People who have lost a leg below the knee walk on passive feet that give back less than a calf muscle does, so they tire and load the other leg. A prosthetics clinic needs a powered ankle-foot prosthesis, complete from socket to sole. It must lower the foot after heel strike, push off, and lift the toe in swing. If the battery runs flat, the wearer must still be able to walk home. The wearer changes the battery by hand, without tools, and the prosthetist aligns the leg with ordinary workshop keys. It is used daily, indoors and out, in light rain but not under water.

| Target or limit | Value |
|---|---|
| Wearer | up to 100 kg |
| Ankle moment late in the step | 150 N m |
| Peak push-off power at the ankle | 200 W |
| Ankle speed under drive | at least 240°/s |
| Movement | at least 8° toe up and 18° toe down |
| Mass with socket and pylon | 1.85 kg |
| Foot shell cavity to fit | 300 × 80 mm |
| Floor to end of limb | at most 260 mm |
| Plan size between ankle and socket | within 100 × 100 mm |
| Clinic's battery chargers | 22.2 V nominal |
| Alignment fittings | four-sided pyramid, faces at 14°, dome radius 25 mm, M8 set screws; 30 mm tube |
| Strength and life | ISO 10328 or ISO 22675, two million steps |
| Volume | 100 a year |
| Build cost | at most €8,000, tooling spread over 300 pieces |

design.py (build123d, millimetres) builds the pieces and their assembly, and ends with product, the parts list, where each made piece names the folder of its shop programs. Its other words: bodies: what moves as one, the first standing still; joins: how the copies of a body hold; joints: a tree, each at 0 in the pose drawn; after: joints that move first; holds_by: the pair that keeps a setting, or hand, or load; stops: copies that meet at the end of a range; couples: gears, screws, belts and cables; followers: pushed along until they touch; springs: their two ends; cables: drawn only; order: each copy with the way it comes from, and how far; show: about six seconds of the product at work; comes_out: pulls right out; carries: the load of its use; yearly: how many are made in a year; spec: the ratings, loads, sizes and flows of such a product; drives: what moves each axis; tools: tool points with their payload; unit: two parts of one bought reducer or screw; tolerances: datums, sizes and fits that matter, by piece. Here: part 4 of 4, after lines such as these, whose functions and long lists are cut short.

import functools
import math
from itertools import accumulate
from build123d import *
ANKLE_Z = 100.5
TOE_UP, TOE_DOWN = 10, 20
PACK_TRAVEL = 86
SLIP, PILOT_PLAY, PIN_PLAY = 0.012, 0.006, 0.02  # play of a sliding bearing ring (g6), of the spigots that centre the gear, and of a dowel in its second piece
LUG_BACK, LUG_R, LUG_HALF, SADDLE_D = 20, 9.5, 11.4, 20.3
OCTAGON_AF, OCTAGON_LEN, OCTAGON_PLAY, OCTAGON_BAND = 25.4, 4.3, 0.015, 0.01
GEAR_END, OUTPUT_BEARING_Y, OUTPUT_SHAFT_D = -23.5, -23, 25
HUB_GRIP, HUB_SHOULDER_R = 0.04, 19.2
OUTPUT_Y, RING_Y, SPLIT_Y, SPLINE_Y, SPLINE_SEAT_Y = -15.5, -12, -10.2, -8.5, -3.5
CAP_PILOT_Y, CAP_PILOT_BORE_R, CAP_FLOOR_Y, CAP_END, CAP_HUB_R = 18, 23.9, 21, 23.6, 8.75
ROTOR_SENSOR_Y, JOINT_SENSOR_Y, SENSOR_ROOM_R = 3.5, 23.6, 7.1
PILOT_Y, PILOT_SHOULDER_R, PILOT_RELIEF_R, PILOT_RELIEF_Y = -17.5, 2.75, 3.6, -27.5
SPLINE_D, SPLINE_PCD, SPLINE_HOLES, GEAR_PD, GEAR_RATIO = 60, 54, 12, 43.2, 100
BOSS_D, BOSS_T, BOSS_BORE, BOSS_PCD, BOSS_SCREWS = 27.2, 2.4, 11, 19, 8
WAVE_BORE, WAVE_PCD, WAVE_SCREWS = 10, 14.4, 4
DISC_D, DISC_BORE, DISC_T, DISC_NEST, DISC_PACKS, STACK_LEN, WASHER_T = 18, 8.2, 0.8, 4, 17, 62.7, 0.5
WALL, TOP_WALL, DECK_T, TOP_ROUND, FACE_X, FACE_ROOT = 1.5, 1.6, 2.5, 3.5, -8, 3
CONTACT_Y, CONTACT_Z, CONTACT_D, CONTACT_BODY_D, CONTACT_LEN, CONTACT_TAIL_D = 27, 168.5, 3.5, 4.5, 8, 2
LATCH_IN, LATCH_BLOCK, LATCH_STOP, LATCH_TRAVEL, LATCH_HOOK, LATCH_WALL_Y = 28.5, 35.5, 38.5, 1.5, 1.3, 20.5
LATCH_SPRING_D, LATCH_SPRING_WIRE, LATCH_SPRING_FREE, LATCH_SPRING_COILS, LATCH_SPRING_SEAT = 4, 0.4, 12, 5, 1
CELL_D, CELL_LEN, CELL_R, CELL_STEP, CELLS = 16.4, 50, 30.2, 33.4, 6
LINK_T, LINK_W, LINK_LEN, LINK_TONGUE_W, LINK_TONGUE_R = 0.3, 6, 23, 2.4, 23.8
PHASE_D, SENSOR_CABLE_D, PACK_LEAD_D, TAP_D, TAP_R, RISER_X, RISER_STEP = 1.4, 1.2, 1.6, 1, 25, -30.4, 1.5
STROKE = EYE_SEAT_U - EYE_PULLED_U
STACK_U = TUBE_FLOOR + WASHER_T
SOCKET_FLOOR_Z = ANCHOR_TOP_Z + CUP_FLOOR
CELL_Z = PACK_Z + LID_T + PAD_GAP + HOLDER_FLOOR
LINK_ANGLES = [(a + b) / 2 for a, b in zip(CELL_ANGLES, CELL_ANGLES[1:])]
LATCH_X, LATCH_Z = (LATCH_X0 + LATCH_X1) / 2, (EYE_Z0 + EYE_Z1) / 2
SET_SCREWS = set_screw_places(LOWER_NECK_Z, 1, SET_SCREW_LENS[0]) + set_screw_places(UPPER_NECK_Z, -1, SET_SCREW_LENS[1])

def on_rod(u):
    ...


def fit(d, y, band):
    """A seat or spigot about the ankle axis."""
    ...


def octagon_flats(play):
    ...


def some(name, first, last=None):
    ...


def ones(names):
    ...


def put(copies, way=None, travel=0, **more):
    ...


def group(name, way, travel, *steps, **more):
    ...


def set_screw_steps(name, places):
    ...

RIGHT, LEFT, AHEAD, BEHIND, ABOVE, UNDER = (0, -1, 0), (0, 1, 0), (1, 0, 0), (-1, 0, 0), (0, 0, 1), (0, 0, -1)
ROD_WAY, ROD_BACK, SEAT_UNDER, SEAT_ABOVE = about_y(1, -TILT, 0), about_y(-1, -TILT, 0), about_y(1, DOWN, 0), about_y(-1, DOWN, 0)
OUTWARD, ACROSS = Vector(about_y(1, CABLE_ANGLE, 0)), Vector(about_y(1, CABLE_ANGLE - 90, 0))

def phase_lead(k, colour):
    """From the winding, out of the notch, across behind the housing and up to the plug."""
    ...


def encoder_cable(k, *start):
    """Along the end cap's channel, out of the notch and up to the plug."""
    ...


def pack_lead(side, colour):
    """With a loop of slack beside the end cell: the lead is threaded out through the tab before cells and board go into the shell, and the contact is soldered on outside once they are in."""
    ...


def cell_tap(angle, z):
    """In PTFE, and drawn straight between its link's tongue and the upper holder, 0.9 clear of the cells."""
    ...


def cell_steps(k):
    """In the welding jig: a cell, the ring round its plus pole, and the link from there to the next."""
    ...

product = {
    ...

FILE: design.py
    # Every thread in metal, the spring tube's and the piston's too, is set with medium threadlocker; dowels and bearing seats with retaining compound
    # The blade nuts are bedded in epoxy. The sole bolts' heads are set wet in sealant, and drawn to 5 N m only, for the laminate's sake
    "joins": [
        *[[nut, "Upper blade-1", "glue"] for nut in some("Blade nut", 1, 2)],
        *[[*ones(pair), "press"] for pair in ("Output hub, Output flange", "Output bearing inner ring, Output hub", "Output bearing outer ring, Gear housing", "Idle bush, Idle cheek",
                                              "Rotor bearing inner ring, End cap", "Pilot bearing outer ring, Output flange", "Index pin, Gear housing")],
        *[[dowel, "Motor housing-1", "press"] for dowel in some("Housing dowel", 1, 3)],
        *[[pin, "Front housing-1", "press"] for pin in some("Latch pin", 1, 2)],
        *[[*ones(pair), "glue"] for pair in ("Stator stack, Motor housing", "Magnet ring, Rotor shaft", "Encoder magnet, Rotor shaft", "Cell pad, Battery lid", "Cable sleeve, End cap",
                                             "Cable seal, Motor housing", "Rod bush, Spring tube", "Tube cap, Spring tube", "Spring pin, Motor housing", "Socket plate, Socket",
                                             "Socket pyramid, Socket", "Lid seal, Battery lid", "Stop arch, Foot base", "Piston buffer, Tube cap")],
        *[[pad, "Foot base-1", "glue"] for pad in some("Stop pad", 1, 2)],
        ["Encoder magnet-2", "Encoder flange-1", "glue"],
        *[[insert, host, "press"] for host, first, last in (("Front housing-1", 1, 6), ("Rear cover-1", 7, 10), ("Battery shell-1", 11, 13)) for insert in some("Insert", first, last)],
        *[[f"{kind} plug-1", f"{kind} socket-1", "press"] for kind in ("Motor", "Encoder", "Joint encoder")],
        *[[part, "Main board-1", "solder"] for part in [*ones("Motor socket, Encoder socket, Joint encoder socket"), *some("Contact pin", 1, 2)]],
        *[[f"Contact grommet-{k}", other, "glue"] for k in (1, 2) for other in ("Battery shell-1", f"Contact socket-{k}")],
        *[[f"Cell link-{k}", f"Cell-{k + j}", "weld"] for k in range(1, CELLS) for j in (0, 1)],
        *[[f"End tab-{k}", other, join] for k, cell in ((1, 1), (2, CELLS)) for other, join in ((f"Cell-{cell}", "weld"), ("Protection board-1", "solder"))],
        *[[f"Cell-{k}", other, "glue"] for k in range(1, CELLS + 1) for other in (f"Cell insulator-{k}", *some("Cell holder", 1, 2))],
        ["Protection board-1", "Cell holder-2", "glue"],
    ],
    "joints": [
        {"name": "ankle", "type": "hinge", "on": "foot", "moves": "shank", "at": [0, 0, ANKLE_Z], "axis": LEFT, "range": [-TOE_DOWN, TOE_UP]},
        {"name": "rotor", "type": "hinge", "on": "shank", "moves": "rotor", "at": [0, 0, ANKLE_Z], "axis": LEFT},
        {"name": "spring rod", "type": "slide", "on": "foot", "moves": "rod", "at": list(on_rod(LUG_BACK).position), "axis": ROD_WAY, "range": [-STROKE, 0]},
        *[{"name": name, "type": "slide", "on": "shank", "moves": name, "at": [LATCH_X, side * LATCH_STOP, LATCH_Z], "axis": [0, -side, 0], "range": [0, LATCH_TRAVEL]}
          for name, side in (("right latch", -1), ("left latch", 1))],
        {"name": "battery", "type": "slide", "on": "shank", "moves": "battery", "at": [FACE_X, 0, CONTACT_Z], "axis": AHEAD, "range": [0, PACK_TRAVEL], "comes_out": True,
         "after": {"right latch": LATCH_TRAVEL, "left latch": LATCH_TRAVEL}, "holds_by": ones("Right latch, Battery shell")},
    ],
    "stops": [*[{"joint": "ankle", "at": at, "between": ones(f"Motor housing, {buffer}")} for at, buffer in ((-TOE_DOWN, "Stop arch"), (TOE_UP, "Stop pad"))],
              {"joint": "spring rod", "at": 0, "between": ones("Spring piston, Piston buffer")},
              *[{"joint": name.lower(), "at": at, "between": ones(f"{name}, {other}")} for name in ("Right latch", "Left latch") for at, other in ((0, "Rear cover"), (LATCH_TRAVEL, "Front housing"))]],
    "couples": [{"follows": "rotor", "drive": "ankle", "ratio": GEAR_RATIO, "between": ones("Wave generator, Flexspline"), "unit": True}],
    "followers": [{"joint": "spring rod", "between": ones("Spring rod, Spring pin"), "toward": 1}],
    "springs": [
        {"copy": "Disc spring stack-1", "from": ["foot", list(on_rod(STACK_U).position)], "to": ["rod", list(on_rod(STACK_U + STACK_LEN).position)]},
        *[{"copy": f"Latch spring-{k}", "from": ["shank", [LATCH_X, side * LATCH_WALL_Y, LATCH_Z]], "to": [name, [LATCH_X, side * (LATCH_IN + LATCH_SPRING_SEAT), LATCH_Z]]}
          for k, name, side in ((1, "right latch", -1), (2, "left latch", 1))],
    ],
    # The spring takes up with 5 N m and rises evenly to 86 at full toe-up; the pads join it at 8.4 degrees. The controller holds the gear to its repeated 37:
    # together they give 150 N m at 9 degrees and over 200 at 10.
    # The peak is the gear's momentary one, kept for a stumble; the speed is that under 37 N m.
    "drives": [{"joint": "ankle", "by": ones("Stator stack, Magnet ring"), "rated": 16, "peak": 71, "speed": 270, "brake": False}],
    "tools": [{"on": "Socket-1", "at": [0, 0, SOCKET_FLOOR_Z], "payload_kg": 100}],
    # Rails: six cells in series give 22.2 V, 17 A peak, through the protection board's fuse and switches, two leads and the two 3.5 mm contacts to the main board.
    # There a step-down converter makes 7 V, 0.1 A for the gate drivers, and a regulator 3.3 V, 0.08 A for the controller, the inertial sensor, both encoders, the sounder and the radio.
    # Motor: three half bridges on the main board, with two-way shunts in two legs, MR30 plug, three phase leads: 6 A rated, 13 A in each step, 25 A for a moment near standstill.
    # Rotor and joint encoder: 3.3 V and a two-wire serial link each, by a four-core cable and a JST SH plug, of four and five poles.
    # The string's ends reach the protection board by two copper tabs. Each link has a tap to it, which balances them; the pack is charged off the leg, through its two contacts.
    "cables": [
        *[phase_lead(k, colour) for k, colour in enumerate(("red", "yellow", "black"))],
        encoder_cable(0, (0, ROTOR_SENSOR_Y, LEFT), (0, CAP_FLOOR_Y - 4.6, LEFT)),
        encoder_cable(1, (-2, JOINT_SENSOR_Y - SENSOR_CABLE_D / 2, OUTWARD)),
        pack_lead(-1, "black"), pack_lead(1, "red"),
        *[cell_tap(angle, CELL_Z + CELL_LEN + LINK_T if k % 2 else CELL_Z) for k, angle in enumerate(LINK_ANGLES)],
    ],
    "order": [
        put("Motor housing"),
        put("Housing dowel", RIGHT, 10), put(some("Housing dowel", 2, 3), ABOVE, 10),
        put("Circular spline", RIGHT, 18),
        put(some("Spline screw", 1, 10), RIGHT, 15),
        *group("gear side", RIGHT, 25, put("Drive cheek"), put("Output flange", RIGHT, 22), put(some("Flange screw", 1, 8), RIGHT, 8), put("Output hub", LEFT, 15),
               *group("gear housing", LEFT, 15, put("Gear housing"), put("Output bearing inner ring, Output bearing outer ring", RIGHT, 10), put("Index pin", AHEAD, 20)),
               put("Pilot bearing inner ring, Pilot bearing outer ring", LEFT, 12), put("Friction shim", LEFT, 12), put("Flexspline", LEFT, 12), put("Clamp ring", LEFT, 12),
               put(some("Flexspline screw", 1, BOSS_SCREWS), LEFT, 22)),
        put(some("Tie screw", 1, 3), RIGHT, 20),
        put("Wave generator", LEFT, 35),  # turned in last, through the empty barrel, where the mesh can be seen
        put("Stator stack, Stator windings", LEFT, 30),
        *group("rotor", LEFT, 45, put("Rotor shaft"), put("Magnet ring", LEFT, 22), put("Encoder magnet", LEFT, 25)),
        put(some("Wave screw", 1, WAVE_SCREWS), LEFT, 35),
        *group("end cap", LEFT, 25, put("End cap"), put("Rotor bearing inner ring, Rotor bearing outer ring", RIGHT, 18), put("Cable sleeve", OUTWARD, 28), put("Encoder board", RIGHT, 5),
               put(some("Encoder screw", 1, 2), RIGHT, 8), put(some("Encoder board", 2), LEFT, 8), put(some("Encoder screw", 3, 4), LEFT, 12)),
        put(some("Cap screw", 1, 4), LEFT, 10),
        put("Cable seal", in_place="poured"),
        *group("base", SEAT_UNDER, 25, put("Foot base"), *group("tube", ROD_WAY, 15, put("Spring tube"), put("Rod bush", ROD_BACK, 10)), put("Spring rod", ROD_BACK, 130),
               put("Thrust washer", ROD_WAY, 80), put("Disc spring stack", ROD_WAY, 80), put(some("Thrust washer", 2), ROD_WAY, 20), put("Spring piston", ROD_WAY, 20),
               *group("cap", ROD_WAY, 20, put("Tube cap"), put("Wiper ring", ROD_WAY, 8), put("Piston buffer", ROD_BACK, 5)), put(some("Stop pad", 1, 2), SEAT_ABOVE, 15), put("Stop arch", SEAT_ABOVE, 15)),
        put(some("Cheek screw", 1, 2), RIGHT, 20),
        put("Spring pin", LEFT, 35),
        *group("idle cheek", LEFT, 22, put("Idle cheek"), put("Idle bush", RIGHT, 8)),
        put(some("Cheek screw", 3, 4), LEFT, 20),
        *group("encoder flange", LEFT, 8, put("Encoder flange"), put(some("Encoder magnet", 2), RIGHT, 6)),
        put(some("Flange screw", 9, 16), LEFT, 8),
        *group("upper blade", SEAT_UNDER, 20, put("Upper blade"), put(some("Blade nut", 1, 2), ABOVE, 15)),
        put(some("Blade washer", 1, 2), SEAT_UNDER, 5), put(some("Blade bolt", 1, 2), SEAT_UNDER, 30),
        put("Heel blade", UNDER, 20),
        put(some("Sole bolt", 1, 2), UNDER, 15),
        put("Ankle pyramid", ABOVE, 15),
        put(some("Pyramid bolt", 1, 4), ABOVE, 20),
        put("Pylon", ABOVE, 20), *set_screw_steps("Set screw", SET_SCREWS[:4]),
        *group("front housing", AHEAD, 65, put("Front housing"), put(some("Insert", 1, 6), BEHIND, 8), put(some("Latch spring", 1), RIGHT, 25), put("Right latch", RIGHT, 15), put("Latch pin", BEHIND, 6),
               put(some("Latch spring", 2), LEFT, 25), put("Left latch", LEFT, 15), put(some("Latch pin", 2), BEHIND, 6)),
        put(some("Deck screw", 1, 2), ABOVE, 12),
        *group("main board", BEHIND, 20, put("Main board"), put(some("Contact pin", 1, 2), AHEAD, 5), put("Motor socket, Encoder socket, Joint encoder socket", BEHIND, 5)),
        put(some("Board screw", 1, 4), BEHIND, 10),
        put("Motor plug", path=[[0, 0, -6.3], [-12, 0, 0]]), put("Encoder plug, Joint encoder plug", path=[[0, 0, -4], [-12, 0, 0]]),
        *group("rear cover", BEHIND, 45, put("Rear cover"), put(some("Insert", 7, 10), AHEAD, 8)),
        put(some("Face screw", 1, 4), AHEAD, 10),
        put(some("Skirt screw", 1, 2), BEHIND, 30),
        *group("socket", ABOVE, 20, put("Socket"), put("Socket pyramid", UNDER, 15), put("Socket plate", ABOVE, 250), put(some("Socket screw", 1, 4), ABOVE, 250)),
        *set_screw_steps("Alignment screw", SET_SCREWS[4:]),
        # Cells and board are wired to each other in the open; the two pack leads are threaded out through the tabs before the block goes in
        *group("battery", AHEAD, PACK_TRAVEL, put("Battery shell"), put(some("Insert", 11, 13), UNDER, 10), put(some("Contact grommet", 1, 2), BEHIND, 8),
               *group("cells", UNDER, 64, *[step for k in range(1, CELLS + 1) for step in cell_steps(k)], put(some("End tab", 1, 2), ABOVE, 5),
                      put("Cell holder", UNDER, 8), put(some("Cell holder", 2), ABOVE, 12), put("Protection board", ABOVE, 5)),
               put(some("Contact socket", 1, 2), BEHIND, 14),
               *group("lid", UNDER, 10, put("Battery lid"), put("Cell pad", ABOVE, 5)), put(some("Lid screw", 1, 3), UNDER, 10), put("Lid seal", in_place="poured"),
               aside={"Right latch-1": [0, LATCH_TRAVEL, 0], "Left latch-1": [0, -LATCH_TRAVEL, 0]}),
    ],
    "show": [
        {"move": {"ankle": -8}, "seconds": 0.5}, {"move": {"ankle": TOE_UP}, "seconds": 1}, {"move": {"ankle": -TOE_DOWN}, "seconds": 0.6}, {"move": {"ankle": 0}, "seconds": 0.7},
        {"move": {"right latch": LATCH_TRAVEL, "left latch": LATCH_TRAVEL}, "seconds": 0.3}, {"move": {"battery": PACK_TRAVEL}, "seconds": 1.4}, {"move": {"battery": 0}, "seconds": 1.2},
        {"move": {"right latch": 0, "left latch": 0}, "seconds": 0.3},
    ],
    # Held closer than turning and milling usually are: the hub's press fit, the octagon that drives the foot, and the spigots that centre the gear
    "tolerances": {
        "Output hub": {"features": [fit(OUTPUT_SHAFT_D - HUB_GRIP, PILOT_Y, "H6")]},
        "Output flange": {"features": [fit(OUTPUT_SHAFT_D, PILOT_Y, "h6"), fit(BOSS_BORE - PILOT_PLAY, OUTPUT_Y + 1, "h6"), *octagon_flats(OCTAGON_PLAY)]},
        "Drive cheek": {"features": octagon_flats(0)},
        "Gear housing": {"features": [fit(SPLINE_D - PILOT_PLAY, SPLIT_Y + 1, "h7")]},
        "Motor housing": {"features": [fit(SPLINE_D, SPLINE_Y, "H6")]},
        "Rotor shaft": {"features": [fit(WAVE_BORE - PILOT_PLAY, SPLINE_SEAT_Y - 1, "h6")]},
    },
    "carries": [{"on": ["Socket-1"], "newtons": 1000}],
    "spec": {"grams": 1400 + 450,
             "volts": 22.2, "watts": 200, "loads": [{"joint": "ankle", "newton_metres": 150}]},
}
